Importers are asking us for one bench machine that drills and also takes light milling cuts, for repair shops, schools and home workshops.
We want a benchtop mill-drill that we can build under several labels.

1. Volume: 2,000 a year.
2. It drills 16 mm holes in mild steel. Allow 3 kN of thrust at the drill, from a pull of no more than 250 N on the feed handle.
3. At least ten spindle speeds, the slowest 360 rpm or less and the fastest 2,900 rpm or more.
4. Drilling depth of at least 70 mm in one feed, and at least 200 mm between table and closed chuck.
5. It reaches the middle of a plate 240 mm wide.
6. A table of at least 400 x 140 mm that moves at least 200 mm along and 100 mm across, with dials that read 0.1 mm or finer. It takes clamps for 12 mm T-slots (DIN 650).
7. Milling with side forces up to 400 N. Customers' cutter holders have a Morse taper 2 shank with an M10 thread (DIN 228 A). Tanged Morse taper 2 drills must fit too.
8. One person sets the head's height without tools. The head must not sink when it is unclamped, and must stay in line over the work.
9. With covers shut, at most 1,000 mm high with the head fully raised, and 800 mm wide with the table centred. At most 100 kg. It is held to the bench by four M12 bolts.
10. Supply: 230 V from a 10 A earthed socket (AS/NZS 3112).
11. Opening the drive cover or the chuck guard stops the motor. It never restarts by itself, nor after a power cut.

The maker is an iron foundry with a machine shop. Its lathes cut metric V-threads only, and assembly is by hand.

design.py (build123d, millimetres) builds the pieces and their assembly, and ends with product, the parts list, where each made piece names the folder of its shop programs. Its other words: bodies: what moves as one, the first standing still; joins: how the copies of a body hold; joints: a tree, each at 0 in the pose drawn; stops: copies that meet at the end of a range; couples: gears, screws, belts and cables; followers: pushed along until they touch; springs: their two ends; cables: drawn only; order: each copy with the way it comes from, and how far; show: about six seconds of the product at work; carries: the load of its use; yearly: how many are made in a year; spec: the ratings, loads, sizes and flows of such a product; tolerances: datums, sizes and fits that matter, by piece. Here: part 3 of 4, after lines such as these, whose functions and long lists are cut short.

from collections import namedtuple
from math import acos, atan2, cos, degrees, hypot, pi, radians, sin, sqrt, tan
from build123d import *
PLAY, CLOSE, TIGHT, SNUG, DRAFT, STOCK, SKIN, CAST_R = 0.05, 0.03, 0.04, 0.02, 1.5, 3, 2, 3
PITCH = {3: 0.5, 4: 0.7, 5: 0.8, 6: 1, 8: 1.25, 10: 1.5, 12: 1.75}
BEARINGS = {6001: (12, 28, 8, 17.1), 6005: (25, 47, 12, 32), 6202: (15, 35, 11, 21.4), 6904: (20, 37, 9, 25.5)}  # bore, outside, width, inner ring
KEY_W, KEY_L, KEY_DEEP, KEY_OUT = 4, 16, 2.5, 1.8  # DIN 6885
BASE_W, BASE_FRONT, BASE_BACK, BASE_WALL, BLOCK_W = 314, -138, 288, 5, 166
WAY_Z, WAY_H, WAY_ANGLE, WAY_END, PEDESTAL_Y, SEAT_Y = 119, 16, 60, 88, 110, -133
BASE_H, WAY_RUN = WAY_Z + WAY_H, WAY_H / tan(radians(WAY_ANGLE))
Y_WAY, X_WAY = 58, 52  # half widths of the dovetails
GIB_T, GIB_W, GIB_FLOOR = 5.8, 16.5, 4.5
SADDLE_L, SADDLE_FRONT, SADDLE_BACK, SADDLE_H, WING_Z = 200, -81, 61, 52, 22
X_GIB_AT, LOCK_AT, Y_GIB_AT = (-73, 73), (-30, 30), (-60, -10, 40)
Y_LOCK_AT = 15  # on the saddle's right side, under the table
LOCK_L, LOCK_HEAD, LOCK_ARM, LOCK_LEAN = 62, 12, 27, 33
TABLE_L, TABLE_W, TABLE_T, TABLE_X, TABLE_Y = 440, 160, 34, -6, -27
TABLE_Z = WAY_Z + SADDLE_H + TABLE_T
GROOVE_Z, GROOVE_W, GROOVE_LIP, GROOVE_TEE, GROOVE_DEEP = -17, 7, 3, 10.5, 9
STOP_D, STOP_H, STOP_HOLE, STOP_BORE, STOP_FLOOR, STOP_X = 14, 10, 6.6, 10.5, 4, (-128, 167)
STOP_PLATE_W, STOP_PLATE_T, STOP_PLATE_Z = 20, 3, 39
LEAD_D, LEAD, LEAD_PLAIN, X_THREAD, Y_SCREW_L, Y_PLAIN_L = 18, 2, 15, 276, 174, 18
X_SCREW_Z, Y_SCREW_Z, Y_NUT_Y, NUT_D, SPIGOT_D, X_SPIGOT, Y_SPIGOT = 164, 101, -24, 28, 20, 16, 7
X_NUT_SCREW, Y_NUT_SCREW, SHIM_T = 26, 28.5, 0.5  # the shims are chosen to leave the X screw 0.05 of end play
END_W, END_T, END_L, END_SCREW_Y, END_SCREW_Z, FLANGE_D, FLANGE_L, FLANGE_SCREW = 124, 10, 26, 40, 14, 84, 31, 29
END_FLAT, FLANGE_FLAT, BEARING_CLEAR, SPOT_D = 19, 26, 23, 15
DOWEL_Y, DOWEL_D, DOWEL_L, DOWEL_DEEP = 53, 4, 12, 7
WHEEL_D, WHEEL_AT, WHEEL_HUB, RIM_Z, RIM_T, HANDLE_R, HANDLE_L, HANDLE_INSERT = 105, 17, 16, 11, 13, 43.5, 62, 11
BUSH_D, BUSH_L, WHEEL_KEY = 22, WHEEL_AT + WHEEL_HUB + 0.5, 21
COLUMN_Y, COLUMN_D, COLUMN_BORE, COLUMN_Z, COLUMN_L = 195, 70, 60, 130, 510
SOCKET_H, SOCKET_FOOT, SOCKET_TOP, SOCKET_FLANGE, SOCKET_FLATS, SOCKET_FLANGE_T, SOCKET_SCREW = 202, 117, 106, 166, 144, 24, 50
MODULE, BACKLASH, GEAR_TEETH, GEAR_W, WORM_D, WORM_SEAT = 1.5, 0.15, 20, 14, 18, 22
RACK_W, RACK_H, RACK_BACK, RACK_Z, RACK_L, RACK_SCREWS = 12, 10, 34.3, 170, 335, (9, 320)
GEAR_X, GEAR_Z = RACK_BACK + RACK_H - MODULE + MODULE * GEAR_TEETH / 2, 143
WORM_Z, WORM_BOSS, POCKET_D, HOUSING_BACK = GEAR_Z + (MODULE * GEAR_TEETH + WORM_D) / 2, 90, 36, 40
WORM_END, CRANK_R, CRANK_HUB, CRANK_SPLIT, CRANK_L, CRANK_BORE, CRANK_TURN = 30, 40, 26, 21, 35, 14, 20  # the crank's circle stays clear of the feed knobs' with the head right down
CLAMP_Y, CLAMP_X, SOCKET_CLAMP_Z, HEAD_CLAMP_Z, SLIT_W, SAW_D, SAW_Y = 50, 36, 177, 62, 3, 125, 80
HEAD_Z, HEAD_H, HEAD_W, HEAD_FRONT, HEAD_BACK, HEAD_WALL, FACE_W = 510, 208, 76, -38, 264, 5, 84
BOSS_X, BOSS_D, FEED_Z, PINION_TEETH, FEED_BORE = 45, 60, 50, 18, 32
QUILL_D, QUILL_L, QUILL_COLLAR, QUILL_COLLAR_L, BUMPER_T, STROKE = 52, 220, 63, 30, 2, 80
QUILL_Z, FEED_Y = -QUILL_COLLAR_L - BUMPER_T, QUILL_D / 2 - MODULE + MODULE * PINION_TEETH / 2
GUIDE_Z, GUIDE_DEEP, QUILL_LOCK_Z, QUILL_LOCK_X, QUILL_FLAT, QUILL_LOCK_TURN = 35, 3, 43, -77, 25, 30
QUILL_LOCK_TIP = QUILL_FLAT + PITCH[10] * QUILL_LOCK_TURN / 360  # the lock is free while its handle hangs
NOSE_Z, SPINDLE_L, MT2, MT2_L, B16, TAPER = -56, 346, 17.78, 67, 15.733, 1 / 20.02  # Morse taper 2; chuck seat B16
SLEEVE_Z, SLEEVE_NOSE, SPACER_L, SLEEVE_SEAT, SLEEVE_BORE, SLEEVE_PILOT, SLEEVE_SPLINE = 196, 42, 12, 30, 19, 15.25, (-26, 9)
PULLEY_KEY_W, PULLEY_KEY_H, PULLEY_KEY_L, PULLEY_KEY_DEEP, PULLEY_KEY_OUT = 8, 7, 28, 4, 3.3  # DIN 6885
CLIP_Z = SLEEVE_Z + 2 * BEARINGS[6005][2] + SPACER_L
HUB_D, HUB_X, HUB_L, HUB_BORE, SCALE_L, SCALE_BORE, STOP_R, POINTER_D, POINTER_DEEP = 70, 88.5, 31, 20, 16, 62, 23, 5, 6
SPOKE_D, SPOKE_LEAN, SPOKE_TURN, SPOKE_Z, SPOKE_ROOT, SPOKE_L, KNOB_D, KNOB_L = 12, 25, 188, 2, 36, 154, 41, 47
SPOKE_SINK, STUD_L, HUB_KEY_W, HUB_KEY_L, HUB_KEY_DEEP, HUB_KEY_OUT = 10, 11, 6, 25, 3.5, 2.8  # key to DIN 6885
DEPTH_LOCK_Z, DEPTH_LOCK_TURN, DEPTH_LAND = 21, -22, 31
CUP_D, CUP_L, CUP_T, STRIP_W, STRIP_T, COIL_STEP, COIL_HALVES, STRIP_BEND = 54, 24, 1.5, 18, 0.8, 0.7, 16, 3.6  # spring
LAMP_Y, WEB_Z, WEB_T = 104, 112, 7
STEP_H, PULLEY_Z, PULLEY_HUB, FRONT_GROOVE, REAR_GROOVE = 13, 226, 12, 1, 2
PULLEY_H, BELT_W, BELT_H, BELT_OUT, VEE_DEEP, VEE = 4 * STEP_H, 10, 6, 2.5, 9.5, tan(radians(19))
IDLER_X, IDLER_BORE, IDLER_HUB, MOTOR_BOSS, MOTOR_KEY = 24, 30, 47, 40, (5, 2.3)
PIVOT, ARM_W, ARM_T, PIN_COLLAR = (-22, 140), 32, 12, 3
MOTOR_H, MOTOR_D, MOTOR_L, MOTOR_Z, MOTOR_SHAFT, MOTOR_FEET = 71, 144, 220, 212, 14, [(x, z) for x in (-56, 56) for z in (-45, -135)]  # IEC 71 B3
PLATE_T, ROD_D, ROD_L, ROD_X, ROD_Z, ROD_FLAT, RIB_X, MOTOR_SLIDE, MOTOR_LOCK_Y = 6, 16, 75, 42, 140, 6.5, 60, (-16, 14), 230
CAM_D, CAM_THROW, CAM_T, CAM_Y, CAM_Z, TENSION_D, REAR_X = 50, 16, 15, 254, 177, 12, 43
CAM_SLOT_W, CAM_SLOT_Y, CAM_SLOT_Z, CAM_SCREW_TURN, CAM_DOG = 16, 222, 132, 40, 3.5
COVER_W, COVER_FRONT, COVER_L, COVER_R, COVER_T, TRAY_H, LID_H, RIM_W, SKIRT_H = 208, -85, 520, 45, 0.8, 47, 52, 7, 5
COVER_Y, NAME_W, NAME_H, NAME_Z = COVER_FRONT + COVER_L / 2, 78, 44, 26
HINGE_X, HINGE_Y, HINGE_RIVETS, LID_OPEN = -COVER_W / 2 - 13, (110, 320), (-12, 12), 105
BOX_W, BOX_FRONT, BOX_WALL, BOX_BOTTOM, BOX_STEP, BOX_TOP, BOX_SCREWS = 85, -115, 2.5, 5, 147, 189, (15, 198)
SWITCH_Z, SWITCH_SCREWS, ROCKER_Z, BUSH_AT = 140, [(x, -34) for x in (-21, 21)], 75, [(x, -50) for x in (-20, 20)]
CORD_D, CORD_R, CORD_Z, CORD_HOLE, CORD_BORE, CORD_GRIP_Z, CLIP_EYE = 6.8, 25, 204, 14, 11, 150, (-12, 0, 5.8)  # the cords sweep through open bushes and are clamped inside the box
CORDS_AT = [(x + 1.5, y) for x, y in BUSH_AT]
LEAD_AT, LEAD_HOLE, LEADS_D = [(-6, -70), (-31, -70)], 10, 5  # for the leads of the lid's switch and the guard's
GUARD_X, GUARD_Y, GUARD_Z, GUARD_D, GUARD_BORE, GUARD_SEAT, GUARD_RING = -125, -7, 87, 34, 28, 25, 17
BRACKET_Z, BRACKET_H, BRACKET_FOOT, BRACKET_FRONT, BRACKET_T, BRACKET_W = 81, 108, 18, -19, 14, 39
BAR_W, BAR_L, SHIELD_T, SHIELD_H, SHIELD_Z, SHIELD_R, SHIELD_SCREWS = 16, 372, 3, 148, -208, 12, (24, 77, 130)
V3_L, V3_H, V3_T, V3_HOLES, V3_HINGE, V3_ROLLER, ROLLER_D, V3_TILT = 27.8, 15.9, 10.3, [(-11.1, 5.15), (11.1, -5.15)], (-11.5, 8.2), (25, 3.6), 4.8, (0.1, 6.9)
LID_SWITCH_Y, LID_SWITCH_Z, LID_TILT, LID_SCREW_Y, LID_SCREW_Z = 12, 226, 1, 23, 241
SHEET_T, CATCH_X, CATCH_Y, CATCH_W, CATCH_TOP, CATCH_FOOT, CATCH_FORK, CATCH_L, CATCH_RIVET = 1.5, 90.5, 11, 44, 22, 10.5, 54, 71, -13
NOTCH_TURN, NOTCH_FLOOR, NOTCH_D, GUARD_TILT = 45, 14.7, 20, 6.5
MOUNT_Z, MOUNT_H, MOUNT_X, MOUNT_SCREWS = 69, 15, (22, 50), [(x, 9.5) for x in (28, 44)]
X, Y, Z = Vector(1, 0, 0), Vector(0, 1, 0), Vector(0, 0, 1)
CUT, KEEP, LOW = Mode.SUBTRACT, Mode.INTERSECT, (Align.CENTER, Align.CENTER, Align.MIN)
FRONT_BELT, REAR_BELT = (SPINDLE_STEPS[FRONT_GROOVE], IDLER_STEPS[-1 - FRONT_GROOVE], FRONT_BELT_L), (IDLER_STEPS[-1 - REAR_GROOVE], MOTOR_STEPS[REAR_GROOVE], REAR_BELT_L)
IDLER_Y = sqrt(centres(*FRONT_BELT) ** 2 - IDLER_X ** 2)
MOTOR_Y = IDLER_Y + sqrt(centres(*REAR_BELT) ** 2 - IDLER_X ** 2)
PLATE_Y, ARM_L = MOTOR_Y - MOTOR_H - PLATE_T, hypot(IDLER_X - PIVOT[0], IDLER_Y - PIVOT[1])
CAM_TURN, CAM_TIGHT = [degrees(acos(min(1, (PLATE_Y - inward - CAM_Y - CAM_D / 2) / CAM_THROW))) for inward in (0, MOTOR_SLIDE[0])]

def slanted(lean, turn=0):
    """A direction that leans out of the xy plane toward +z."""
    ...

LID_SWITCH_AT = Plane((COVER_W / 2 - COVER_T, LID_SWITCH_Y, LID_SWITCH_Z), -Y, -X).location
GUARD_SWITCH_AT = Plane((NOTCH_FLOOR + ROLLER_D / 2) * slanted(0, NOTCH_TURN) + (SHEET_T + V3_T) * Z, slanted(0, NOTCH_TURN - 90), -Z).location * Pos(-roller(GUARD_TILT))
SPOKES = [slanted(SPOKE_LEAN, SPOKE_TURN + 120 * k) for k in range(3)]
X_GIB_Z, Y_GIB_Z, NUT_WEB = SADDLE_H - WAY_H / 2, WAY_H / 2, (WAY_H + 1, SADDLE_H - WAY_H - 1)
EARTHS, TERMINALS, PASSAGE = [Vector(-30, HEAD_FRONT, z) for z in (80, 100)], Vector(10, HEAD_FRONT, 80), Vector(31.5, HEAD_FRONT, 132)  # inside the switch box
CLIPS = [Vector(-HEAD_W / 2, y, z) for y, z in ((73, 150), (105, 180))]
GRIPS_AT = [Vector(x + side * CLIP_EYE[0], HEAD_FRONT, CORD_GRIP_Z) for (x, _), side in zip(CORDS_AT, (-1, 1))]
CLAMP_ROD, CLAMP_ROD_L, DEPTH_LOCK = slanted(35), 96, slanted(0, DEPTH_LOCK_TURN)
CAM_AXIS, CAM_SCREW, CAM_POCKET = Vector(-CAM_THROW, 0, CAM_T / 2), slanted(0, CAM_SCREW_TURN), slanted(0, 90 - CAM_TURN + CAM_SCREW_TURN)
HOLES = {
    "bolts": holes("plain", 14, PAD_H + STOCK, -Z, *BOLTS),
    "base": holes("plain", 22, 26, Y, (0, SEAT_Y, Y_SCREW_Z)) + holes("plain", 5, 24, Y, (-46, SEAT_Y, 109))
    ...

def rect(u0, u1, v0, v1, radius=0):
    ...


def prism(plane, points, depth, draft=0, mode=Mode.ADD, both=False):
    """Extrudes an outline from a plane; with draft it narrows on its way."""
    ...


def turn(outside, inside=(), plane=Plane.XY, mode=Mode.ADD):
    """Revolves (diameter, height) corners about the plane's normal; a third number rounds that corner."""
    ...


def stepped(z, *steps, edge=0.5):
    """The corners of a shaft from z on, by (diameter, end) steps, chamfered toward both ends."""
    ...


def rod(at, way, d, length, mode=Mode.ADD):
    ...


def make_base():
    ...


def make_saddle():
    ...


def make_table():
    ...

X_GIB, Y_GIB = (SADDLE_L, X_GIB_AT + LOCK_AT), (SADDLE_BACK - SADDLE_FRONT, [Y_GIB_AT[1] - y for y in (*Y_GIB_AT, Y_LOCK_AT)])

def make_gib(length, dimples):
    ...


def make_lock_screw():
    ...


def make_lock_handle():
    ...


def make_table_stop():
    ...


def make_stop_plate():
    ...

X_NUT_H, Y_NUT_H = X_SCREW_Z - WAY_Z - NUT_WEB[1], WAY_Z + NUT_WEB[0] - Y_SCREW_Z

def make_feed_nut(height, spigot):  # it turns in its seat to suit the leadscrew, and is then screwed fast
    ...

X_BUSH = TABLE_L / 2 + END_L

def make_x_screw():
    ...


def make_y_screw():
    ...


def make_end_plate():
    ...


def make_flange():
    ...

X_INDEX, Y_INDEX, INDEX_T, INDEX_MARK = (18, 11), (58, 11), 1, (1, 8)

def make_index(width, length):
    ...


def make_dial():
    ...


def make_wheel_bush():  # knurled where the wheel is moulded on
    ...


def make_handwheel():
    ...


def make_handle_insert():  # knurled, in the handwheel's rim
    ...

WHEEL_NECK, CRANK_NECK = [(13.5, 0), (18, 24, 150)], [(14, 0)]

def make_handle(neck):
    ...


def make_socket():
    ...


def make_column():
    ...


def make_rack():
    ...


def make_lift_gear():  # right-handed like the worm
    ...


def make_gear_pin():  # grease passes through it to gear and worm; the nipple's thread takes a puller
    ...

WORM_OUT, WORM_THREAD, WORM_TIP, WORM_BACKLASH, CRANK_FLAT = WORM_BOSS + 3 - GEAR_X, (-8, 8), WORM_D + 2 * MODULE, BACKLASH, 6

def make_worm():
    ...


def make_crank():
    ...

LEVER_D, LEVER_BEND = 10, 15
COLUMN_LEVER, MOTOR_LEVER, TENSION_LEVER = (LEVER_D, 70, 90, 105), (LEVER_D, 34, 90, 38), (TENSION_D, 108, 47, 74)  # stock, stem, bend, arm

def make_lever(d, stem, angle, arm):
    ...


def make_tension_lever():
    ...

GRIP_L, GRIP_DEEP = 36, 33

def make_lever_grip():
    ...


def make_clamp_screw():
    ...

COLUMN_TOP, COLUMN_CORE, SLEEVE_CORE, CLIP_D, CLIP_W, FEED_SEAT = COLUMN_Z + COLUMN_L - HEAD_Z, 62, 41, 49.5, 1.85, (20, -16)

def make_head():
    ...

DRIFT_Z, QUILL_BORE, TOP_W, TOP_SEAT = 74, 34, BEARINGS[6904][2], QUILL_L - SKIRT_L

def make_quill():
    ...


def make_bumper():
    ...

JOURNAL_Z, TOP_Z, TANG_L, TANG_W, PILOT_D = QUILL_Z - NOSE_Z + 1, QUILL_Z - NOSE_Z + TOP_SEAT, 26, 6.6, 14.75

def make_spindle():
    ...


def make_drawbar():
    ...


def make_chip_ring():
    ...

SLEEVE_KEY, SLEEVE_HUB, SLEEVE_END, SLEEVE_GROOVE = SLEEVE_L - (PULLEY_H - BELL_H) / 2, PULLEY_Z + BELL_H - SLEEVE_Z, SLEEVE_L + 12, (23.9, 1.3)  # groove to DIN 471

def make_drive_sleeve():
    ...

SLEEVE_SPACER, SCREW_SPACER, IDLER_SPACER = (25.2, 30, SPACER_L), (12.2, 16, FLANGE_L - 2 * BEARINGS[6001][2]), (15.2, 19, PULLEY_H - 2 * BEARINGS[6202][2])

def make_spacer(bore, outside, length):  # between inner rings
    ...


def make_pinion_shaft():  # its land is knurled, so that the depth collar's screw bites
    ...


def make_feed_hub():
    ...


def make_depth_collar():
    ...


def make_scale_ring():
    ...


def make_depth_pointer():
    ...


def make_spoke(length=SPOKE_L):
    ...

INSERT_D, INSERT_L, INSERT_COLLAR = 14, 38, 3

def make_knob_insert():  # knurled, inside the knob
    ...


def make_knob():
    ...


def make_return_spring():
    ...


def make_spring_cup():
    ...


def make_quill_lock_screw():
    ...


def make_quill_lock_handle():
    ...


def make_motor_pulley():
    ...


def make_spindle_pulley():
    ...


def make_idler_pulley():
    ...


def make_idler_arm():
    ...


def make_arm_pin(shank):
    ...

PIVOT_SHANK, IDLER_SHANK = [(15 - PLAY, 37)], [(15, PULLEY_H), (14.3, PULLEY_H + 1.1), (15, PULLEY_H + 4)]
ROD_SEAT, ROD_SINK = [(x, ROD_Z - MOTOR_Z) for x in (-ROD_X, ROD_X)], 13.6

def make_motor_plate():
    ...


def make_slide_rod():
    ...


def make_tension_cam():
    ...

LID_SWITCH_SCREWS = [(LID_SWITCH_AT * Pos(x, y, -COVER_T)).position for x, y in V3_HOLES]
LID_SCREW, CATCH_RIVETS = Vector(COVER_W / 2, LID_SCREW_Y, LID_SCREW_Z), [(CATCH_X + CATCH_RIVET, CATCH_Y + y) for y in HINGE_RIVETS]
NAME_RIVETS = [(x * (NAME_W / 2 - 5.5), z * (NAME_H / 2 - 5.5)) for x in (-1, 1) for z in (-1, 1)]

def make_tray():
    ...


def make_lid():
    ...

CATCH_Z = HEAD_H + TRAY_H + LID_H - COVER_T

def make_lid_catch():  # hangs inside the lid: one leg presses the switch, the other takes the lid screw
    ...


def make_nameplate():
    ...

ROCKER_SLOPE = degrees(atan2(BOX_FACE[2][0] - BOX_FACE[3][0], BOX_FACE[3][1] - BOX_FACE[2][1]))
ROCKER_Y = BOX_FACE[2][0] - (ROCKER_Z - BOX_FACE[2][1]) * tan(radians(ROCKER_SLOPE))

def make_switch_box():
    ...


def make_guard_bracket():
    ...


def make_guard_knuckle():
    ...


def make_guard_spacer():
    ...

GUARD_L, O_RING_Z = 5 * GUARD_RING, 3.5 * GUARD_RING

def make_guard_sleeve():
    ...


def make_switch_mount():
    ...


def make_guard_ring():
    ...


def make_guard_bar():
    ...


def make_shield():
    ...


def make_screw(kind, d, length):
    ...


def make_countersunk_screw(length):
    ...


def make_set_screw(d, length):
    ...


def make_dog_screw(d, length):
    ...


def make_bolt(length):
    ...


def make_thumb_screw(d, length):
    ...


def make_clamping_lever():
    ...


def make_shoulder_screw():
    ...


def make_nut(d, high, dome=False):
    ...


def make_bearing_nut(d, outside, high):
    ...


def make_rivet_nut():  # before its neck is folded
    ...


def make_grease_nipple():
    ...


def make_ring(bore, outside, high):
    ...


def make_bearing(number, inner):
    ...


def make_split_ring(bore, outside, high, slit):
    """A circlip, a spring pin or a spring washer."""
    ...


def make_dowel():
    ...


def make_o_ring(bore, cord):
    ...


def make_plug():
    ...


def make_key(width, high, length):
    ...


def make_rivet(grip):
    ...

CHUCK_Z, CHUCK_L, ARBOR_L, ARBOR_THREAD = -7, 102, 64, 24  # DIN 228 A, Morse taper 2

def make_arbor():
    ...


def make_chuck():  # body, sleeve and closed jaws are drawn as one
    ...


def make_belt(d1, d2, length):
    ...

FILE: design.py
def make_motor():
    with BuildPart() as motor:
        turn([(MOTOR_D, -MOTOR_L, 14), (MOTOR_D, -160), (MOTOR_D - 16, -160), (MOTOR_D - 16, -26), (MOTOR_D - 4, -26), (MOTOR_D - 4, -6, 6), (56, -6), (56, 0)])
        with Locations((0, 0, -160)), PolarLocations(MOTOR_D / 2 - 6, 15, -22, 240):
            Box(12, 3, 134, align=LOW)  # cooling fins
        for side in (-1, 1):
            prism(Plane.XY.offset(-147), [(side * x, y - MOTOR_H) for x, y in ((34, 0), (68, 0), (68, 9), (44, 9), (44, 26), (34, 26))], 114)
        prism(Plane.YZ.offset(-60), rect(-38, 38, -140, -30, 5), -54)  # terminal and capacitor box
        rod((-113, 0, -60), -X, 12, 5)  # resets the thermal protector
        for x, z in MOTOR_FEET:
            rod((x, -MOTOR_H, z), Y, 7, 9, CUT)
        rod((0, 0, 0), -Z, MOTOR_SHAFT + 0.2, 100, CUT)
    return motor.part


def make_motor_shaft():
    with BuildPart() as shaft:
        turn(stepped(-99, (MOTOR_SHAFT, 30)))
        prism(Plane.XY.offset(5), rect(0, 9, -2.5, 2.5), 20)
    return shaft.part

def make_switch_body():
    with BuildPart() as body:
        prism(Plane.XY, rect(-26.5, 26.5, -39.5, 39.5, 2), 3)
        prism(Plane.XY, rect(-18.5, 18.5, -25.5, 31.5, 2), -42)
        for x, y in SWITCH_SCREWS:
            rod((x, y, 0), Z, 3.8, 3, CUT)
    return body.part


def make_switch_flap():
    with BuildPart() as flap:
        prism(Plane.XY.offset(3), rect(-23.5, 23.5, -24, 30, 4), 17, 3)
        prism(Plane.XY.offset(3), rect(-18, 18, -33, -22, 3), 7)
        prism(Plane.XY.offset(3), rect(-15, 15, -30.5, -25, 1), 7, mode=CUT)
        with Locations((0, 33, 3)), GridLocations(15, 0, 3, 1):
            Box(6, 8, 9, align=LOW)
    return flap.part


def make_switch_cap():
    with BuildPart() as cap:
        turn([(30, 20), (30, 23), (44, 23), (44, 30, 4)], plane=Plane((0, 8, 0)))
        prism(Plane.XY.offset(20), rect(-5, 5, -25, -8), 4)
        prism(Plane.XY.offset(30), [(-11, -16), (11, -16), (11, 19, 10), (-11, 19, 10)], -1, mode=CUT)  # for the thumb
    return cap.part


def make_rocker_body():
    with BuildPart() as body:
        prism(Plane.XY, rect(-16.5, 16.5, -8, 8, 1), 2)
        prism(Plane.XZ, [(side * x, z) for side in (1, -1) for x, z in [(14.1, 0), (14.1, -2.6), (14.7, -2.6), (13.6, -8), (13.6, -18)][::side]], 4.4, both=True)
        prism(Plane.XY.offset(2), rect(-11.5, 11.5, -4, 4), -2, mode=CUT)
    return body.part


def make_rocker():
    with BuildPart() as rocker:
        prism(Plane.XZ, [(-11.4, 0), (11.4, 0), (11.4, 6), (0, 3), (-11.4, 2.5)], 3.9, both=True)
    return rocker.part


def make_microswitch():
    with BuildPart() as body:
        prism(Plane.XY, rect(-V3_L / 2, V3_L / 2, -V3_H / 2, V3_H / 2, 1), V3_T)
        with Locations(*[(*V3_HINGE, z) for z in (1.2, V3_T - 1.2)]):
            Box(3, 2, 2.4)
        rod((*V3_HINGE, 1), Z, 1.6, V3_T - 2, CUT)
        rod((6.3, V3_H / 2, V3_T / 2), -Y, 4, 6, CUT)
        for x, y in V3_HOLES:
            rod((x, y, 0), Z, 3.1, V3_T, CUT)
    return body.part


def make_roller_lever():  # with the plunger under it
    with BuildPart() as lever:
        Cylinder(0.7, V3_T - 2.2)
        prism(Plane.XY, [(0, 0.4), (V3_ROLLER[0] + 1.5, 0.4), (V3_ROLLER[0] + 1.5, 3), (V3_ROLLER[0] - 1.5, 3), (V3_ROLLER[0] - 1.5, 0.9), (0, 0.9)], 2.2, both=True)
        rod((*V3_ROLLER, -1.6), Z, ROLLER_D, 3.2)
        rod((17.8, 0.5, 0), -Y, 3, 4)
    return lever.part


def make_cord_bush(hole, bore, head, length):
    with BuildPart() as bush:
        turn([(hole - 1.8, -length), (hole + 1, -2.7), (hole - 0.2, -2.7), (hole - 0.2, 0), (hole + 3, 0), (hole + 3, head, 0.8)], [(bore, -length), (bore, head)])
    return bush.part


def make_grommet():
    with BuildPart() as grommet:
        turn([(14, -3, 0.8), (14, -1, 0.8), (LEAD_HOLE, -1), (LEAD_HOLE, 0), (14, 0, 0.8), (14, 2, 0.8)], [(7, -3, 0.4), (7, 2, 0.4)])
    return grommet.part


def make_cord_clip():  # band and cushion are drawn as one
    with BuildPart() as clip:
        prism(Plane.XY, rect(-12, 6, -6, 6, 3), 1.8)
        rod(Vector(CLIP_EYE) - 7.2 * Y, Y, 11.6, 14.4)
        rod(Vector(CLIP_EYE) - 7.2 * Y, Y, 7, 14.4, CUT)
        rod((0, 0, 0), Z, 5.3, 2, CUT)
    return clip.part


def make_terminal_block():
    with BuildPart() as block:
        prism(Plane.XY, rect(-21, 21, -12, 12, 1), 16)
        prism(Plane.XY, rect(8, 19, -12, 12, 1), 28)  # fuse carrier
        turn([(4.3, 0), (4.3, 3), (9, 3), (9, 16)], mode=CUT)
    return block.part


def make_lamp_holder():
    with BuildPart() as holder:
        turn([(16, 0), (16, 7), (44, 16), (44, 28), (40, 28), (40, 60)], [(10, 0), (10, 10), (6, 10), (6, 30), (26.3, 30), (26.3, 52), (34, 52), (34, 60)])
    return holder.part


def make_bulb():
    with BuildPart() as bulb:
        turn([(8, 0), (26.3, 6), (26.3, 23), (29, 23), (30, 34)])
        with Locations((0, 0, 55.5)):
            Sphere(22.5)
        turn([(30, 34), (40, 45)])
    return bulb.part


def make_hinge_leaf(upper):
    """A leaf of the lid's cranked hinge, whose pin lies along y; the lower leaf carries the pin and the stop."""
    side, wall = (1 if upper else -1), -COVER_W / 2 - HINGE_X
    with BuildPart() as leaf:
        crank = 2.5 if upper else 8
        prism(Plane.XZ, [(x, side * z) for x, z in ((3.7, crank), (wall, crank), (wall, 22), (wall - 1.5, 22), (wall - 1.5, crank + 1.5), (3.7, crank + 1.5))], 20, both=True)
        for y0, y1 in [(-9.8, 9.8)] if upper else [(-20, -10), (10, 20)]:
            rod((0, y0, 0), Y, 7, y1 - y0)
            prism(Plane.XZ.offset(-y1), [(0, 0), (3.8, side * crank), (3.8, side * (crank + 1.5)), (0, side * (crank + 1.5))], y1 - y0)
        if upper:
            rod((0, -10, 0), Y, 3.6, 20, CUT)
        else:
            rod((0, -10, 0), Y, 3.5, 20)
            for y in (-10, 20):
                prism(Plane.XZ.offset(-y).rotated((0, -LID_OPEN, 0)), rect(-1, 8, crank - 3.5, crank - 2), 10)
                prism(Plane.XZ.offset(-y).rotated((0, -LID_OPEN, 0)), rect(-1, 1, 0, crank - 2), 10)
        for y in HINGE_RIVETS:
            rod((0, y, side * 16), X, 3.2, wall, CUT)
    return leaf.part


def at(point, z=Z, x=None):
    """A place with its z axis, and if need be its x axis, along given directions."""
    return Plane(origin=point, x_dir=x, z_dir=z).location


def male(d, z0, z1, pitch=None):
    return {"male": True, "d": d, "pitch": pitch or PITCH[d], "from": [0, 0, z0], "to": [0, 0, z1]}


def female(piece):
    return [{"male": False, "d": h.d, "pitch": h.pitch, "from": h.at, "to": h.at + h.depth * h.way} for h in HOLES[piece] if h.kind == "tapped"]


def mouths(place, piece, d, way=None, out=0):
    """Places for screws in a piece's holes of one size, standing out by so much."""
    return [place * at(h.at - out * h.way, -h.way) for h in HOLES[piece] if h.d == d and way in (None, h.way)]


# Places
SADDLE, TABLE, SOCKET, HEAD = Pos(0, TABLE_Y, WAY_Z), Pos(TABLE_X, TABLE_Y, TABLE_Z), Pos(0, COLUMN_Y, BASE_H), Pos(0, 0, HEAD_Z)
X_TIP, Y_TIP = X_WAY - WAY_RUN / 2 + PLAY, Y_WAY - WAY_RUN / 2 + PLAY
ENDS = [at((TABLE_X + side * TABLE_L / 2, TABLE_Y, X_SCREW_Z), side * X, side * Y) for side in (1, -1)]
FLANGE = at((0, SEAT_Y, Y_SCREW_Z), -Y, X)
X_SCREW, Y_SCREW = at((TABLE_X, TABLE_Y, X_SCREW_Z), X, Y) * Rot(0, 0, 105), FLANGE * Rot(0, 0, -112)
BUSHES = [X_SCREW * Pos(0, 0, X_BUSH), X_SCREW * Rot(180, 0, 0) * Pos(0, 0, X_BUSH), Y_SCREW * Pos(0, 0, FLANGE_L)]
WHEELS = [place * Pos(0, 0, WHEEL_AT) * Rot(0, 0, angle) for place, angle in zip(BUSHES, (0, 150, 0))]
HANDLES = [place * Pos(HANDLE_R, 0, RIM_Z + RIM_T) for place in WHEELS]
SCREW_BEARINGS = [place * Pos(0, 0, -BEARINGS[6001][2]) for place in BUSHES] + [Y_SCREW]
LOCKS = [SADDLE * at((x, -X_TIP - GIB_FLOOR, X_GIB_Z), -Y, X) * Rot(0, 0, LOCK_LEAN - 90) for x in LOCK_AT] + [SADDLE * at((Y_TIP + GIB_FLOOR, Y_LOCK_AT, Y_GIB_Z), X, Y) * Rot(0, 0, LOCK_LEAN - 90)]
STOPS = [TABLE * at((x, -TABLE_W / 2, GROOVE_Z), -Y, X) for x in STOP_X]
GIB_SCREWS = [SADDLE * at((x, -X_TIP - GIB_FLOOR - 35, X_GIB_Z), -Y) for x in X_GIB_AT] + [SADDLE * at((Y_TIP + GIB_FLOOR + 35, y, Y_GIB_Z), X) for y in Y_GIB_AT]
GIB_NUTS = mouths(SADDLE, "saddle", 8, Y)[:2] + mouths(SADDLE, "saddle", 8, -X)[:3]
COLUMN, RACK = Pos(0, COLUMN_Y, COLUMN_Z), Pos(RACK_BACK, COLUMN_Y, RACK_Z)
GEAR, WORM = SOCKET * at((GEAR_X, 0, GEAR_Z), Y, X), SOCKET * at((GEAR_X, 0, WORM_Z), X, -Z) * Rot(0, 0, CRANK_TURN)
CRANK = WORM * Pos(0, 0, WORM_OUT + 0.2) * Rot(0, 0, -90)
COLUMN_CLAMP, HEAD_CLAMP = SOCKET * at((-CLAMP_X, CLAMP_Y, SOCKET_CLAMP_Z), -X, -Z), HEAD * at((-CLAMP_X, COLUMN_Y + CLAMP_Y, HEAD_CLAMP_Z), -X, -Z) * Rot(0, 0, 65)
CLAMP_ARM = HEAD_CLAMP * at(HOLES["clamp screw"][0].at, CLAMP_ROD)
LEVERS = [COLUMN_CLAMP * Pos(0, 0, -52) * Rot(0, 0, -45), HEAD * at((ROD_X + ROD_FLAT, MOTOR_LOCK_Y, ROD_Z), X, -Z) * Rot(0, 0, -25)]
GRIPS = [place * at((LEVER_BEND + arm - GRIP_DEEP, 0, stem + LEVER_BEND), X) for place, (_, stem, _, arm) in zip(LEVERS, (COLUMN_LEVER, MOTOR_LEVER))]
QUILL, SPINDLE, SLEEVE, FEED = HEAD * Pos(0, 0, QUILL_Z), HEAD * Pos(0, 0, NOSE_Z), HEAD * Pos(0, 0, SLEEVE_Z), HEAD * at((0, FEED_Y, FEED_Z), X, Y)
HUB, COLLAR, CUP = FEED * Pos(0, 0, HUB_X) * Rot(0, 0, -90), FEED * Pos(0, 0, BOSS_X + 0.2), HEAD * at((-BOSS_X, FEED_Y, FEED_Z), -X, -Y)
DEPTH_LEVER = COLLAR * at((DEPTH_LAND / 2 + 25) * DEPTH_LOCK + DEPTH_LOCK_Z * Z, DEPTH_LOCK, Z.cross(DEPTH_LOCK))
ARMS = [HUB * at(SPOKE_Z * Z + SPOKE_ROOT * way, way) for way in SPOKES]
INSERTS = [place * Pos(0, 0, SPOKE_L) for place in ARMS] + [CLAMP_ARM * Pos(0, 0, CLAMP_ROD_L)]
QUILL_LOCK = HEAD * at((-QUILL_LOCK_TIP, 0, QUILL_LOCK_Z), -X, Z)
BIG_BEARINGS = [SPINDLE * Pos(0, 0, JOURNAL_Z), SLEEVE, SLEEVE * Pos(0, 0, 12 + SPACER_L)]
IDLER, MOTOR = HEAD * Pos(IDLER_X, IDLER_Y, PULLEY_Z), HEAD * Pos(0, MOTOR_Y, MOTOR_Z)
ARM = HEAD * at((*PIVOT, HEAD_H + PIN_COLLAR), Z, (IDLER_X - PIVOT[0], IDLER_Y - PIVOT[1], 0))
PLATE, TENSION = HEAD * at((0, PLATE_Y, MOTOR_Z), Y, -X), HEAD * at((-REAR_X, CAM_Y, CAM_Z), X, -Z)
CAM = TENSION * Rot(0, 0, 90 - CAM_TURN) * Pos(CAM_THROW, 0, REAR_X - CAM_T / 2)
CAM_LOCK = CAM * at(CAM_AXIS + (TENSION_D / 2 - CAM_DOG + 20) * CAM_SCREW, CAM_SCREW)
TRAY, LID = HEAD * Pos(0, COVER_Y, HEAD_H), HEAD * Pos(0, COVER_Y, HEAD_H + TRAY_H + LID_H) * Rot(0, 180, 0)
HINGES = [HEAD * Pos(HINGE_X, y, HEAD_H + TRAY_H) for y in HINGE_Y]
NAME = HEAD * at((0, COVER_FRONT, HEAD_H + TRAY_H + NAME_Z), -Y, X)
SWITCH, ROCKER = HEAD * at((0, BOX_FRONT, SWITCH_Z), -Y, X), HEAD * at((0, ROCKER_Y, ROCKER_Z), slanted(-ROCKER_SLOPE, -90), X)
CORD_CLIPS = [HEAD * at(p, -X, way) for p, way in zip(CLIPS, (-Y, -Z))] + [HEAD * at(p, -Y, way) for p, way in zip(GRIPS_AT, (X, -X))]
LAMP = HEAD * at((0, LAMP_Y, WEB_Z), -Z)
BRACKET, GUARD = HEAD * Pos(-BOSS_X, 0, BRACKET_Z), HEAD * Pos(GUARD_X, GUARD_Y, GUARD_Z)
KNUCKLES, BAR, SHIELD_AT = [GUARD * Pos(0, 0, k * GUARD_RING) for k in (1, 3)], GUARD * Pos(0, 0, GUARD_L - BAR_L), HEAD * Pos(GUARD_X, GUARD_Y, SHIELD_Z)
MOUNT_AT, LID_LOCK = GUARD * Pos(0, 0, MOUNT_Z), HEAD * at(LID_SCREW, X)
INTERLOCKS = [HEAD * LID_SWITCH_AT, MOUNT_AT * GUARD_SWITCH_AT]
ROLLERS = [place * Pos(*V3_HINGE, V3_T / 2) * Rot(0, 0, tilt) for place, tilt in zip(INTERLOCKS, (LID_TILT, GUARD_TILT))]
PLUG = at((-40, BASE_BACK + 60, 17), X, Y)

if __name__ == "__main__":
    def copies(piece, places):
        return [place * piece for place in places]

    assembly = Compound(children=[
        Location() * make_base(),  # Base-1
        SADDLE * make_saddle(),  # Saddle-1
        TABLE * make_table(),  # Table-1
        *copies(make_set_screw(8, 6), mouths(TABLE, "plugs", 8)),  # Table plug, thread lock
        SADDLE * at((0, -X_TIP, X_GIB_Z), slanted(90 - WAY_ANGLE, -90), X) * make_gib(*X_GIB),  # X gib-1

        SADDLE * at((Y_TIP, Y_GIB_AT[1], Y_GIB_Z), slanted(WAY_ANGLE - 90), -Y) * make_gib(*Y_GIB),  # Y gib-1

        *copies(make_set_screw(8, 35), GIB_SCREWS),  # Gib screw
        *copies(make_nut(8, 4), GIB_NUTS + mouths(HEAD, "head", 8)),  # Lock nut
        *copies(make_lock_screw(), LOCKS),  # Table lock screw
        *copies(make_lock_handle(), [p * at((0, 0, LOCK_L - LOCK_HEAD / 2), X) for p in LOCKS]),  # Table lock handle
        *copies(make_table_stop(), STOPS),  # Table stop
        SADDLE * at((0, SADDLE_FRONT, STOP_PLATE_Z), -Y, X) * make_stop_plate(),  # Stop plate-1
        *copies(make_screw("ISO4762", 6, 12), [p * Pos(0, 0, STOP_FLOOR) for p in STOPS] + mouths(SADDLE, "saddle", 6, Y, STOP_PLATE_T)),  # Stop screw
        *copies(make_nut(6, 5.2), [p * Pos(0, 0, -GROOVE_LIP - 5.2) for p in STOPS] + mouths(SOCKET, "socket", 6)),  # Nut
        SADDLE * Pos(0, 0, NUT_WEB[1]) * make_feed_nut(X_NUT_H, X_SPIGOT),  # X feed nut-1
        SADDLE * at((0, (SPIGOT_D - CLOSE) / 2 + 20, X_NUT_SCREW), Y) * make_set_screw(8, 20),  # X nut screw, thread lock-1
        SADDLE * at((0, Y_NUT_Y, NUT_WEB[0]), -Z, Y) * make_feed_nut(Y_NUT_H, Y_SPIGOT),  # Y feed nut-1
        SADDLE * Pos(0, Y_NUT_Y, Y_NUT_SCREW) * make_screw("ISO4762", 6, 16),  # Y nut screw, thread lock-1
        X_SCREW * make_x_screw(),  # X leadscrew-1
        Y_SCREW * make_y_screw(),  # Y leadscrew-1
        *copies(make_end_plate(), ENDS),  # End plate
        *copies(make_dowel(), mouths(TABLE, "table", DOWEL_D, out=-DOWEL_DEEP)),  # Dowel
        FLANGE * make_flange(),  # Front flange-1
        *copies(make_screw("ISO4762", 8, 20), mouths(TABLE, "table", 8, out=END_T - 1) + mouths(Location(), "base", 8, out=END_T - 1)),  # Plate screw
        *copies(make_bearing(6001, False), SCREW_BEARINGS),  # Screw bearing outer
        *copies(make_bearing(6001, True), SCREW_BEARINGS),  # Screw bearing inner
        *copies(make_ring(12, 18, SHIM_T), [p * Pos(0, 0, -SHIM_T) for p in SCREW_BEARINGS[:2]]),  # Shim
        Y_SCREW * Pos(0, 0, BEARINGS[6001][2]) * make_spacer(*SCREW_SPACER),  # Screw spacer-1
        *copies(make_index(*X_INDEX), [p * at((0, END_FLAT, END_L), Y, X) for p in ENDS]),  # X index
        FLANGE * at((0, FLANGE_FLAT, FLANGE_L), Y, X) * make_index(*Y_INDEX),  # Y index-1
        *copies(make_key(KEY_W, KEY_W, KEY_L), [p * at((6 - KEY_DEEP, 0, WHEEL_KEY), X, Z) for p in BUSHES]),  # Key
        *copies(make_wheel_bush(), BUSHES),  # Wheel bush
        *copies(make_dial(), [p * Pos(0, 0, 0.6) for p in BUSHES]),  # Dial
        *copies(make_set_screw(4, 8), [p * at((0, PLAY / 2 - BUSH_D / 2 - 8, 10.6), -Y) for p in BUSHES]),  # Dial screw
        *copies(make_handwheel(), WHEELS),  # Handwheel
        *copies(make_handle_insert(), [p * Pos(0, 0, -RIM_T) for p in HANDLES]),  # Handle insert
        *copies(make_ring(10.5, 20, 2), [p * Pos(0, 0, BUSH_L) for p in BUSHES]),  # Wheel washer
        *copies(make_nut(10, 8, dome=True), [p * Pos(0, 0, BUSH_L + 2) for p in BUSHES]),  # Dome nut
        *copies(make_handle(WHEEL_NECK), [p * Pos(0, 0, 0.3) for p in HANDLES]),  # Handle
        *copies(make_shoulder_screw(), HANDLES + [CRANK * Pos(CRANK_R, 0, CRANK_L)]),  # Handle screw, thread lock
        SOCKET * make_socket(),  # Column socket-1
        *copies(make_screw("ISO4762", 10, 35), mouths(Location(), "base", 10, out=SOCKET_FLANGE_T - 2)),  # Socket screw
        COLUMN * make_column(),  # Column-1
        RACK * make_rack(),  # Rack-1
        *copies(make_screw("ISO4762", 4, 10), mouths(RACK, "rack", 4.5)),  # Rack screw
        *copies(make_screw("ISO4762", 5, 8), mouths(COLUMN, "column", 5)),  # Lift stop screw
        GEAR * Rot(0, 0, -CRANK_TURN / GEAR_TEETH) * make_lift_gear(),  # Lift gear-1
        GEAR * make_gear_pin(),  # Gear pin-1
        GEAR * Pos(0, 0, HOUSING_BACK) * make_grease_nipple(),  # Grease nipple-1
        WORM * make_worm(),  # Worm-1
        SOCKET * at((WORM_BOSS - 11, 8.2 + 40, WORM_Z), Y) * make_dog_screw(6, 40),  # Worm screw-1
        CRANK * make_crank(),  # Crank-1
        CRANK * at((0, -CRANK_FLAT - 20, 12), -Y) * make_bolt(20),  # Crank bolt-1
        CRANK * Pos(CRANK_R, 0, CRANK_L + 0.3) * make_handle(CRANK_NECK),  # Crank grip-1
        LEVERS[0] * make_lever(*COLUMN_LEVER),  # Column lever-1
        COLUMN_CLAMP * make_nut(10, 5),  # Column lever nut-1
        LEVERS[1] * make_lever(*MOTOR_LEVER),  # Motor lever-1
        *copies(make_lever_grip(), GRIPS),  # Lever grip
        HEAD * make_head(),  # Head-1
        HEAD_CLAMP * make_clamp_screw(),  # Head clamp screw-1
        CLAMP_ARM * make_spoke(CLAMP_ROD_L),  # Clamp rod-1
        QUILL * make_quill(),  # Quill-1
        QUILL * Pos(0, 0, QUILL_COLLAR_L) * make_bumper(),  # Bumper-1
        HEAD * at((0, GUIDE_DEEP - QUILL_D / 2 - 20, GUIDE_Z), -Y) * make_dog_screw(8, 20),  # Guide screw-1
        SPINDLE * make_spindle(),  # Spindle-1
        *copies(make_bearing(6005, False), BIG_BEARINGS),  # Main bearing outer
        *copies(make_bearing(6005, True), BIG_BEARINGS),  # Main bearing inner
        SPINDLE * Pos(0, 0, TOP_Z - TOP_W) * make_bearing(6904, False),  # Top bearing outer-1
        SPINDLE * Pos(0, 0, TOP_Z - TOP_W) * make_bearing(6904, True),  # Top bearing inner-1
        SPINDLE * Pos(0, 0, TOP_Z) * make_bearing_nut(20, 32, 6),  # Spindle nut, thread lock-1
        SPINDLE * make_chip_ring(),  # Chip ring-1
        SPINDLE * make_arbor(),  # Arbor-1
        SPINDLE * Pos(0, 0, SPINDLE_L) * make_drawbar(),  # Drawbar-1
        SPINDLE * Pos(0, 0, CHUCK_Z) * make_chuck(),  # Chuck-1
        SLEEVE * make_drive_sleeve(),  # Drive sleeve-1
        SLEEVE * Pos(0, 0, 12) * make_spacer(*SLEEVE_SPACER),  # Spacer-1
        SLEEVE * Pos(0, 0, -1.2) * make_split_ring(SLEEVE_GROOVE[0], 29.9, 1.2, 4),  # Sleeve circlip-1
        SLEEVE * at((SLEEVE_SEAT / 2 - PULLEY_KEY_DEEP, 0, SLEEVE_KEY), X, Z) * make_key(PULLEY_KEY_W, PULLEY_KEY_H, PULLEY_KEY_L),  # Pulley key-1
        HEAD * Pos(0, 0, CLIP_Z) * make_split_ring(41, CLIP_D, 1.75, 7.3),  # Bore circlip-1
        FEED * make_pinion_shaft(),  # Pinion shaft-1
        COLLAR * make_depth_collar(),  # Depth collar-1
        COLLAR * make_scale_ring(),  # Scale ring-1
        HEAD * at((HEAD_W / 2, FEED_Y - HUB_D / 2, FEED_Z), X) * make_depth_pointer(),  # Depth pointer-1
        DEPTH_LEVER * make_clamping_lever(),  # Depth lever-1
        *copies(make_split_ring(2.4, 4, 12, 0.5), mouths(HEAD, "head", 4, X, -8) + mouths(HEAD, "head", 4, -X, -8) + mouths(COLLAR, "depth collar", 4, out=-7)),  # Stop pin
        HUB * make_feed_hub(),  # Feed hub-1
        HUB * at((HUB_BORE / 2 - HUB_KEY_DEEP, 0, HUB_L / 2), X, Z) * make_key(HUB_KEY_W, HUB_KEY_W, HUB_KEY_L),  # Hub key-1
        HUB * at((HUB_BORE / 2 - HUB_KEY_DEEP + HUB_KEY_W + 20, 0, 6), X) * make_set_screw(8, 20),  # Hub screw-1
        *copies(make_spoke(), ARMS),  # Spoke
        *copies(make_knob_insert(), INSERTS),  # Knob insert
        *copies(make_knob(), [p * Pos(0, 0, INSERT_COLLAR) for p in INSERTS]),  # Knob
        CUP * Pos(0, 0, STRIP_W / 2 + 1.5) * make_return_spring(),  # Return spring-1
        CUP * make_spring_cup(),  # Spring cup-1
        *copies(make_nut(8, 4), [CUP * Pos(0, 0, CUP_L + 0.2 + z) for z in (0, 4)]),  # Cup nut
        QUILL_LOCK * make_quill_lock_screw(),  # Quill lock screw-1
        HEAD * Pos(QUILL_LOCK_X, 0, QUILL_LOCK_Z) * make_quill_lock_handle(),  # Quill lock handle-1
        HEAD * at((QUILL_LOCK_X, -7, QUILL_LOCK_Z), Y) * make_split_ring(1.8, 3, 14, 0.4),  # Handle pin-1
        HEAD * Pos(0, 0, PULLEY_Z) * make_spindle_pulley(),  # Spindle pulley-1
        HEAD * Pos(0, 0, PULLEY_Z + PULLEY_H) * make_bearing_nut(SLEEVE_SEAT, 44, 10.9),  # Pulley nut-1
        IDLER * Pos(0, 0, PULLEY_H) * Rot(180, 0, 0) * make_idler_pulley(),  # Idler pulley-1
        *copies(make_bearing(6202, False), [IDLER, IDLER * Pos(0, 0, PULLEY_H - 11)]),  # Idler bearing outer
        *copies(make_bearing(6202, True), [IDLER, IDLER * Pos(0, 0, PULLEY_H - 11)]),  # Idler bearing inner
        IDLER * Pos(0, 0, 11) * make_spacer(*IDLER_SPACER),  # Idler spacer-1
        IDLER * Pos(0, 0, PULLEY_H) * make_split_ring(14.3, 18.7, 1, 3.3),  # Shaft circlip-1
        ARM * make_idler_arm(),  # Idler arm-1
        ARM * Rot(180, 0, 0) * make_arm_pin(PIVOT_SHANK),  # Pivot pin-1
        ARM * Pos(ARM_L, 0, ARM_T) * make_arm_pin(IDLER_SHANK),  # Idler pin-1
        HEAD * Pos(0, MOTOR_Y, PULLEY_Z) * make_motor_pulley(),  # Motor pulley-1
        HEAD * at((19, MOTOR_Y, PULLEY_Z - PULLEY_HUB / 2), X) * make_set_screw(6, 10),  # Set screw, nylon patch-1
        HEAD * at((0, 0, PULLEY_Z + (FRONT_GROOVE + 0.5) * STEP_H), Z, (IDLER_X, IDLER_Y, 0)) * make_belt(*FRONT_BELT),  # Front belt-1
        IDLER * at((0, 0, (REAR_GROOVE + 0.5) * STEP_H), Z, (-IDLER_X, MOTOR_Y - IDLER_Y, 0)) * make_belt(*REAR_BELT),  # Rear belt-1
        MOTOR * make_motor(),  # Motor-1
        MOTOR * make_motor_shaft(),  # Motor shaft-1

        PLATE * make_motor_plate(),  # Motor plate-1
        *copies(make_bolt(16), mouths(PLATE, "motor plate", 6, out=9)),  # Motor bolt, thread lock
        *copies(make_slide_rod(), [HEAD * at((x, PLATE_Y, ROD_Z), -Y, X) for x in (-ROD_X, ROD_X)]),  # Slide rod

        *copies(make_countersunk_screw(16), [PLATE * Pos(x, z, PLATE_T - 0.08) for x, z in ROD_SEAT]),  # Rod screw, thread lock
        TENSION * make_tension_lever(),  # Tension lever-1
        CAM * make_tension_cam(),  # Tension cam-1
        CAM_LOCK * make_dog_screw(8, 20),  # Cam screw, thread lock-1
        TRAY * make_tray(),  # Belt tray-1
        *copies(make_split_ring(6.1, 11.8, 1.6, 0.6), mouths(HEAD, "head", 6, -Z, COVER_T)),  # Spring lock washer
        *copies(make_screw("ISO7380", 6, 12), mouths(HEAD, "head", 6, -Z, COVER_T + 1.6) + mouths(BAR, "bar", 6, out=1.6)),  # Button screw
        LID * make_lid(),  # Belt lid-1
        *copies(make_hinge_leaf(False), HINGES),  # Tray hinge leaf
        *copies(make_hinge_leaf(True), HINGES),  # Lid hinge leaf
        *copies(make_rivet(1.5 + COVER_T), [p * at((-COVER_W / 2 - HINGE_X - 1.5, y, z), -X) for z in (-16, 16) for p in HINGES for y in HINGE_RIVETS]),  # Hinge rivet
        HEAD * Pos(CATCH_X, CATCH_Y, CATCH_Z) * make_lid_catch(),  # Lid catch-1
        *copies(make_rivet(SHEET_T + COVER_T), [HEAD * Pos(x, y, CATCH_Z + COVER_T) for x, y in CATCH_RIVETS]),  # Catch rivet
        LID_LOCK * make_rivet_nut(),  # Rivet nut-1
        LID_LOCK * Pos(0, 0, 1) * make_screw("ISO7380", 5, 20),  # Lid screw-1
        *copies(make_microswitch(), INTERLOCKS),  # Interlock switch
        *copies(make_roller_lever(), ROLLERS),  # Interlock lever
        *copies(make_screw("ISO7045", 3, 16), [HEAD * at(p, X) for p in LID_SWITCH_SCREWS] + mouths(MOUNT_AT, "switch mount", 3, out=V3_T)),  # Interlock screw
        *copies(make_nut(3, 4), [INTERLOCKS[0] * Pos(x, y, V3_T) for x, y in V3_HOLES]),  # Interlock nut
        HEAD * Pos(*LEAD_AT[0], HEAD_H + COVER_T) * make_grommet(),  # Grommet-1
        NAME * make_nameplate(),  # Nameplate-1
        *copies(make_rivet(INDEX_T + COVER_T), [NAME * Pos(x, y, INDEX_T) for x, y in NAME_RIVETS]),  # Plate rivet
        HEAD * make_switch_box(),  # Switch box-1
        HEAD * at((0, HEAD_FRONT - 30, BOX_SCREWS[0]), -Y) * make_screw("ISO7045", 4, 40),  # Box screw-1
        *copies(make_screw("ISO7045", 4, 8), [HEAD * at((8, HEAD_FRONT - 3, BOX_SCREWS[1]), -Y)] + mouths(BAR, "bar", 4, -X, SHIELD_T) + [HEAD * at(TERMINALS - 3 * Y, -Y)] + mouths(BRACKET, "bracket", 4, out=SHEET_T)),  # Pan screw
        *copies(make_screw("ISO7045", 4, 6), mouths(BAR, "bar", 4, -Y)),  # Short screw
        HEAD * at(TERMINALS, -Y, X) * make_terminal_block(),  # Fused terminal block-1
        *copies(make_ring(4.3, 8, 0.8), [HEAD * at(p, -Y) for p in EARTHS]),  # Earth terminal
        *copies(make_split_ring(4.1, 7.6, 0.9, 0.4), [HEAD * at(p - 0.8 * Y, -Y) for p in EARTHS]),  # Earth washer
        *copies(make_screw("ISO7045", 4, 8), [HEAD * at(p - 1.7 * Y, -Y) for p in EARTHS]),  # Earth screw
        *copies(make_cord_clip(), CORD_CLIPS),  # Cord clip
        *copies(make_screw("ISO7380", 5, 8), mouths(HEAD, "head", 5, X, 1.8) + mouths(HEAD, "head", 5, Y, 1.8)),  # Clip screw
        SWITCH * make_switch_body(),  # No-volt switch-1
        SWITCH * make_switch_flap(),  # Switch flap-1
        SWITCH * make_switch_cap(),  # Stop cap-1
        *copies(make_screw("ISO7045", 3.5, 13), [SWITCH * Pos(x, y, 3) for x, y in SWITCH_SCREWS]),  # Switch screw
        ROCKER * make_rocker_body(),  # Lamp switch-1
        ROCKER * make_rocker(),  # Lamp rocker-1
        *copies(make_cord_bush(CORD_HOLE, CORD_BORE, 1.6, 8.7), mouths(HEAD, "box", CORD_HOLE)),  # Cord bush
        *copies(make_cord_bush(LEAD_HOLE, LEADS_D, 6.4, 9.6), mouths(HEAD, "box", LEAD_HOLE)),  # Lead bush
        LAMP * Pos(0, 0, -10) * make_ring(7.5, 10, 18),  # Lamp nipple-1
        LAMP * make_lamp_holder(),  # Lamp holder-1
        LAMP * Pos(0, 0, 30) * make_bulb(),  # Bulb-1
        BRACKET * make_guard_bracket(),  # Guard bracket-1
        *copies(make_screw("ISO4762", 6, 25), mouths(BRACKET, "bracket", 6.6)),  # Bracket screw
        *copies(make_guard_knuckle(), KNUCKLES),  # Guard knuckle
        *copies(make_screw("ISO4762", 5, 20), [mouths(p, "knuckle", 5.5)[0] for p in KNUCKLES]),  # Knuckle screw
        GUARD * Pos(0, 0, 2 * GUARD_RING) * make_guard_spacer(),  # Guard spacer-1
        GUARD * Pos(0, 0, O_RING_Z) * make_o_ring(24, 2),  # Friction ring-1
        GUARD * make_guard_sleeve(),  # Guard sleeve-1
        MOUNT_AT * make_switch_mount(),  # Switch mount-1
        GUARD * make_guard_ring(),  # Guard ring-1
        GUARD * at((-BAR_W / 2 - 30, 0, 7), -X) * make_thumb_screw(5, 30),  # Guard screw-1
        BAR * make_guard_bar(),  # Guard bar-1
        BAR * Pos(0, 0, BAR_L) * make_ring(6.4, 25, 1.6),  # Bar washer-1
        SHIELD_AT * make_shield(),  # Shield-1
        PLUG * make_plug(),  # Mains plug-1
    ])

IRON, C45, FREE, ALLOY, MILD, DRAWN = "cast iron", "steel C45", "free-cutting steel 11SMnPb30", "alloy steel 42CrMo4", "mild steel S235", "steel DC01"
S355, BRONZE, ALUMINIUM, CAST_ALUMINIUM = "structural steel S355", "phosphor bronze", "aluminium 6061-T6", "aluminium A356"
RED, BLACK, RED_PLASTIC, BLACKENED = "#c62a22 paint", "black paint", "#d8402c plastic", "blackened steel"


def made(name, material, finish, *threads, **more):
    return {name: {"folder": name.lower().replace(" ", "_"), "material": material, "finish": finish, **({"threads": threads} if threads else {}), **more}}


def unit(name, material, finish, grams, *threads, **more):
    return {"bought": name, "material": material, "finish": finish, "grams": grams, **({"threads": threads} if threads else {}), **more}


def named(name, *numbers):
    return [f"{name}-{n}" for n in numbers]


def hinge(name, on, place, moves=None, **more):
    return {"name": name, "type": "hinge", "on": on, "moves": moves or name, "at": place.position, "axis": place.z_axis.direction, **more}


def lock(name, on, place, d, turn):
    return {**hinge(name, on, place), "type": "screw", "pitch": PITCH[d], "range": [0, turn]}  # the turn that frees it; turned on, it screws right out


def slide(name, on, moves, axis, travel, **more):
    return {"name": name, "type": "slide", "on": on, "moves": moves, "at": [0, 0, 0], "axis": axis, "range": travel, **more}


def put(copies, way=None, travel=None, **more):
    return {"put": copies if isinstance(copies, list) else [copies], **({"from": way, "travel": travel} if way else {}), **more}


def group(name, *steps):
    return {"group": name, "steps": steps}


def out(place):
    return place.z_axis.direction


def cable(d, *through, finish="black rubber"):
    """A cable through (body, point, direction) stations; points off the frame are given from the head's underside."""
    return {"d": d, "finish": finish, "through": [[body, Vector(point) + (0, 0, 0 if body == "frame" else HEAD_Z), way] for body, point, way in through]}


def eye_of(n):
    return (CORD_CLIPS[n] * Pos(CLIP_EYE)).position - HEAD_Z * Z


def into_box(n):
    """The stations of a cord from the head's left side, in wide bends through a bush, to its clip inside the switch box; the right one runs round outside the left."""
    (x, y), left, front, radius = CORDS_AT[n], CORDS_AT[0][0] - CORD_R, CORDS_AT[n][1] - 8 * n, CORD_R + 8 * n
    corner = [((left - radius, front + radius, CORD_Z), -Y), ((left, front, CORD_Z), X)]
    drop = [((x - CORD_R, y, CORD_Z), X), ((x, y, CORD_Z - CORD_R), -Z)]
    return [("head", *station) for station in (*corner, *drop[1 - n:], (eye_of(2 + n), -Z))]


def pole(n, side):
    """A terminal of the fused block (earth, neutral, live): the supply comes in above, and the load leaves below."""
    return "head", TERMINALS + (14 * (n - 1), -8, 12 * side), -Z


def switch_tab(x, z):
    return "head", (x, BOX_FRONT + 42, SWITCH_Z + z), -Y


def leads(n, side):
    """The stations of one lead of an interlock, from its switch, through a bush, into the switch box."""
    (x, y), start, shift = LEAD_AT[n], INTERLOCKS[n] * Pos(V3_L / 2, -2, V3_T / 2 + 1.2 * side), Vector(1.2 * side, 0, 0)
    way = [[((88, -38, 213), -Y), ((50, -72, 213), -X), ((x + 14, y, 217), -X), ((x, y, HEAD_H), -Z)], [((-70, 14, 186), Z), ((-66, -20, 197), -Y), ((x - 16, y, 201), X), ((x, y, BOX_TOP + 5), -Z)]][n]
    return [("head", start.position - HEAD_Z * Z, start.x_axis.direction), *[("head", shift + p, d) for p, d in way], ("head", shift + (x, y, BOX_TOP - 12), -Z)]


def reverse(stations):
    return [(body, point, -way) for body, point, way in stations[::-1]]


def stud(n):
    return "head", EARTHS[n] + (0, -0.4, 4), -Z


def wheel_copies(n):
    return [f"{name}-{n}" for name in ("Screw bearing inner", "Key", "Wheel bush", "Dial", "Dial screw", "Handwheel", "Wheel washer", "Dome nut", "Handle insert", "Handle screw, thread lock")]


def bearing(name, n):
    return [f"{name} bearing outer-{n}", f"{name} bearing inner-{n}"]


def wheel_steps(n):  # the wheel comes out of the mould on its bush and insert, and is not put on them
    way = out(BUSHES[n - 1])
    return [put(bearing("Screw", n), way, 70), put(f"Key-{n}", BUSHES[n - 1].x_axis.direction, 20),
            group(f"wheel {n}", put(f"Wheel bush-{n}"), put(f"Handwheel-{n}", way, 40), put(f"Dial-{n}", -way, 30), put(f"Dial screw-{n}", -BUSHES[n - 1].y_axis.direction, 20),
                                              put(f"Handle insert-{n}", way, 20), put(f"Handle-{n}", way, 20), put(f"Handle screw, thread lock-{n}", way, 80)),
            put(f"@wheel {n}", way, 60), put(f"Wheel washer-{n}", way, 30), put(f"Dome nut-{n}", way, 30)]


def knob_steps(n, rod):  # the knob comes out of the mould on its insert, and is not put on it
    way = out(INSERTS[n - 1])
    return [put(rod, way, 30), group(f"knob {n}", put(f"Knob insert-{n}"), put(f"Knob-{n}", way, 50)), put(f"@knob {n}", way, 30)]


LEAD_NUT = lambda height: {"male": False, "d": LEAD_D, "pitch": LEAD, "from": [-NUT_D / 2, 0, height], "to": [NUT_D / 2, 0, height]}
SCREW_END = lambda z, side=1: male(10, side * (z + BUSH_L + 2), side * (z + BUSH_L + 12))
MOTOR_CORD = [("motor mount", (-90, MOTOR_Y - 38, MOTOR_Z - 85), -Y), ("head", (-70, 200, 185), -Y), ("head", eye_of(1), -Y), ("head", (-47, 55, 203), -Y), *into_box(0)]
GREEN, BROWN, BLUE = "#3a9a3a plastic", "brown plastic", "blue plastic"
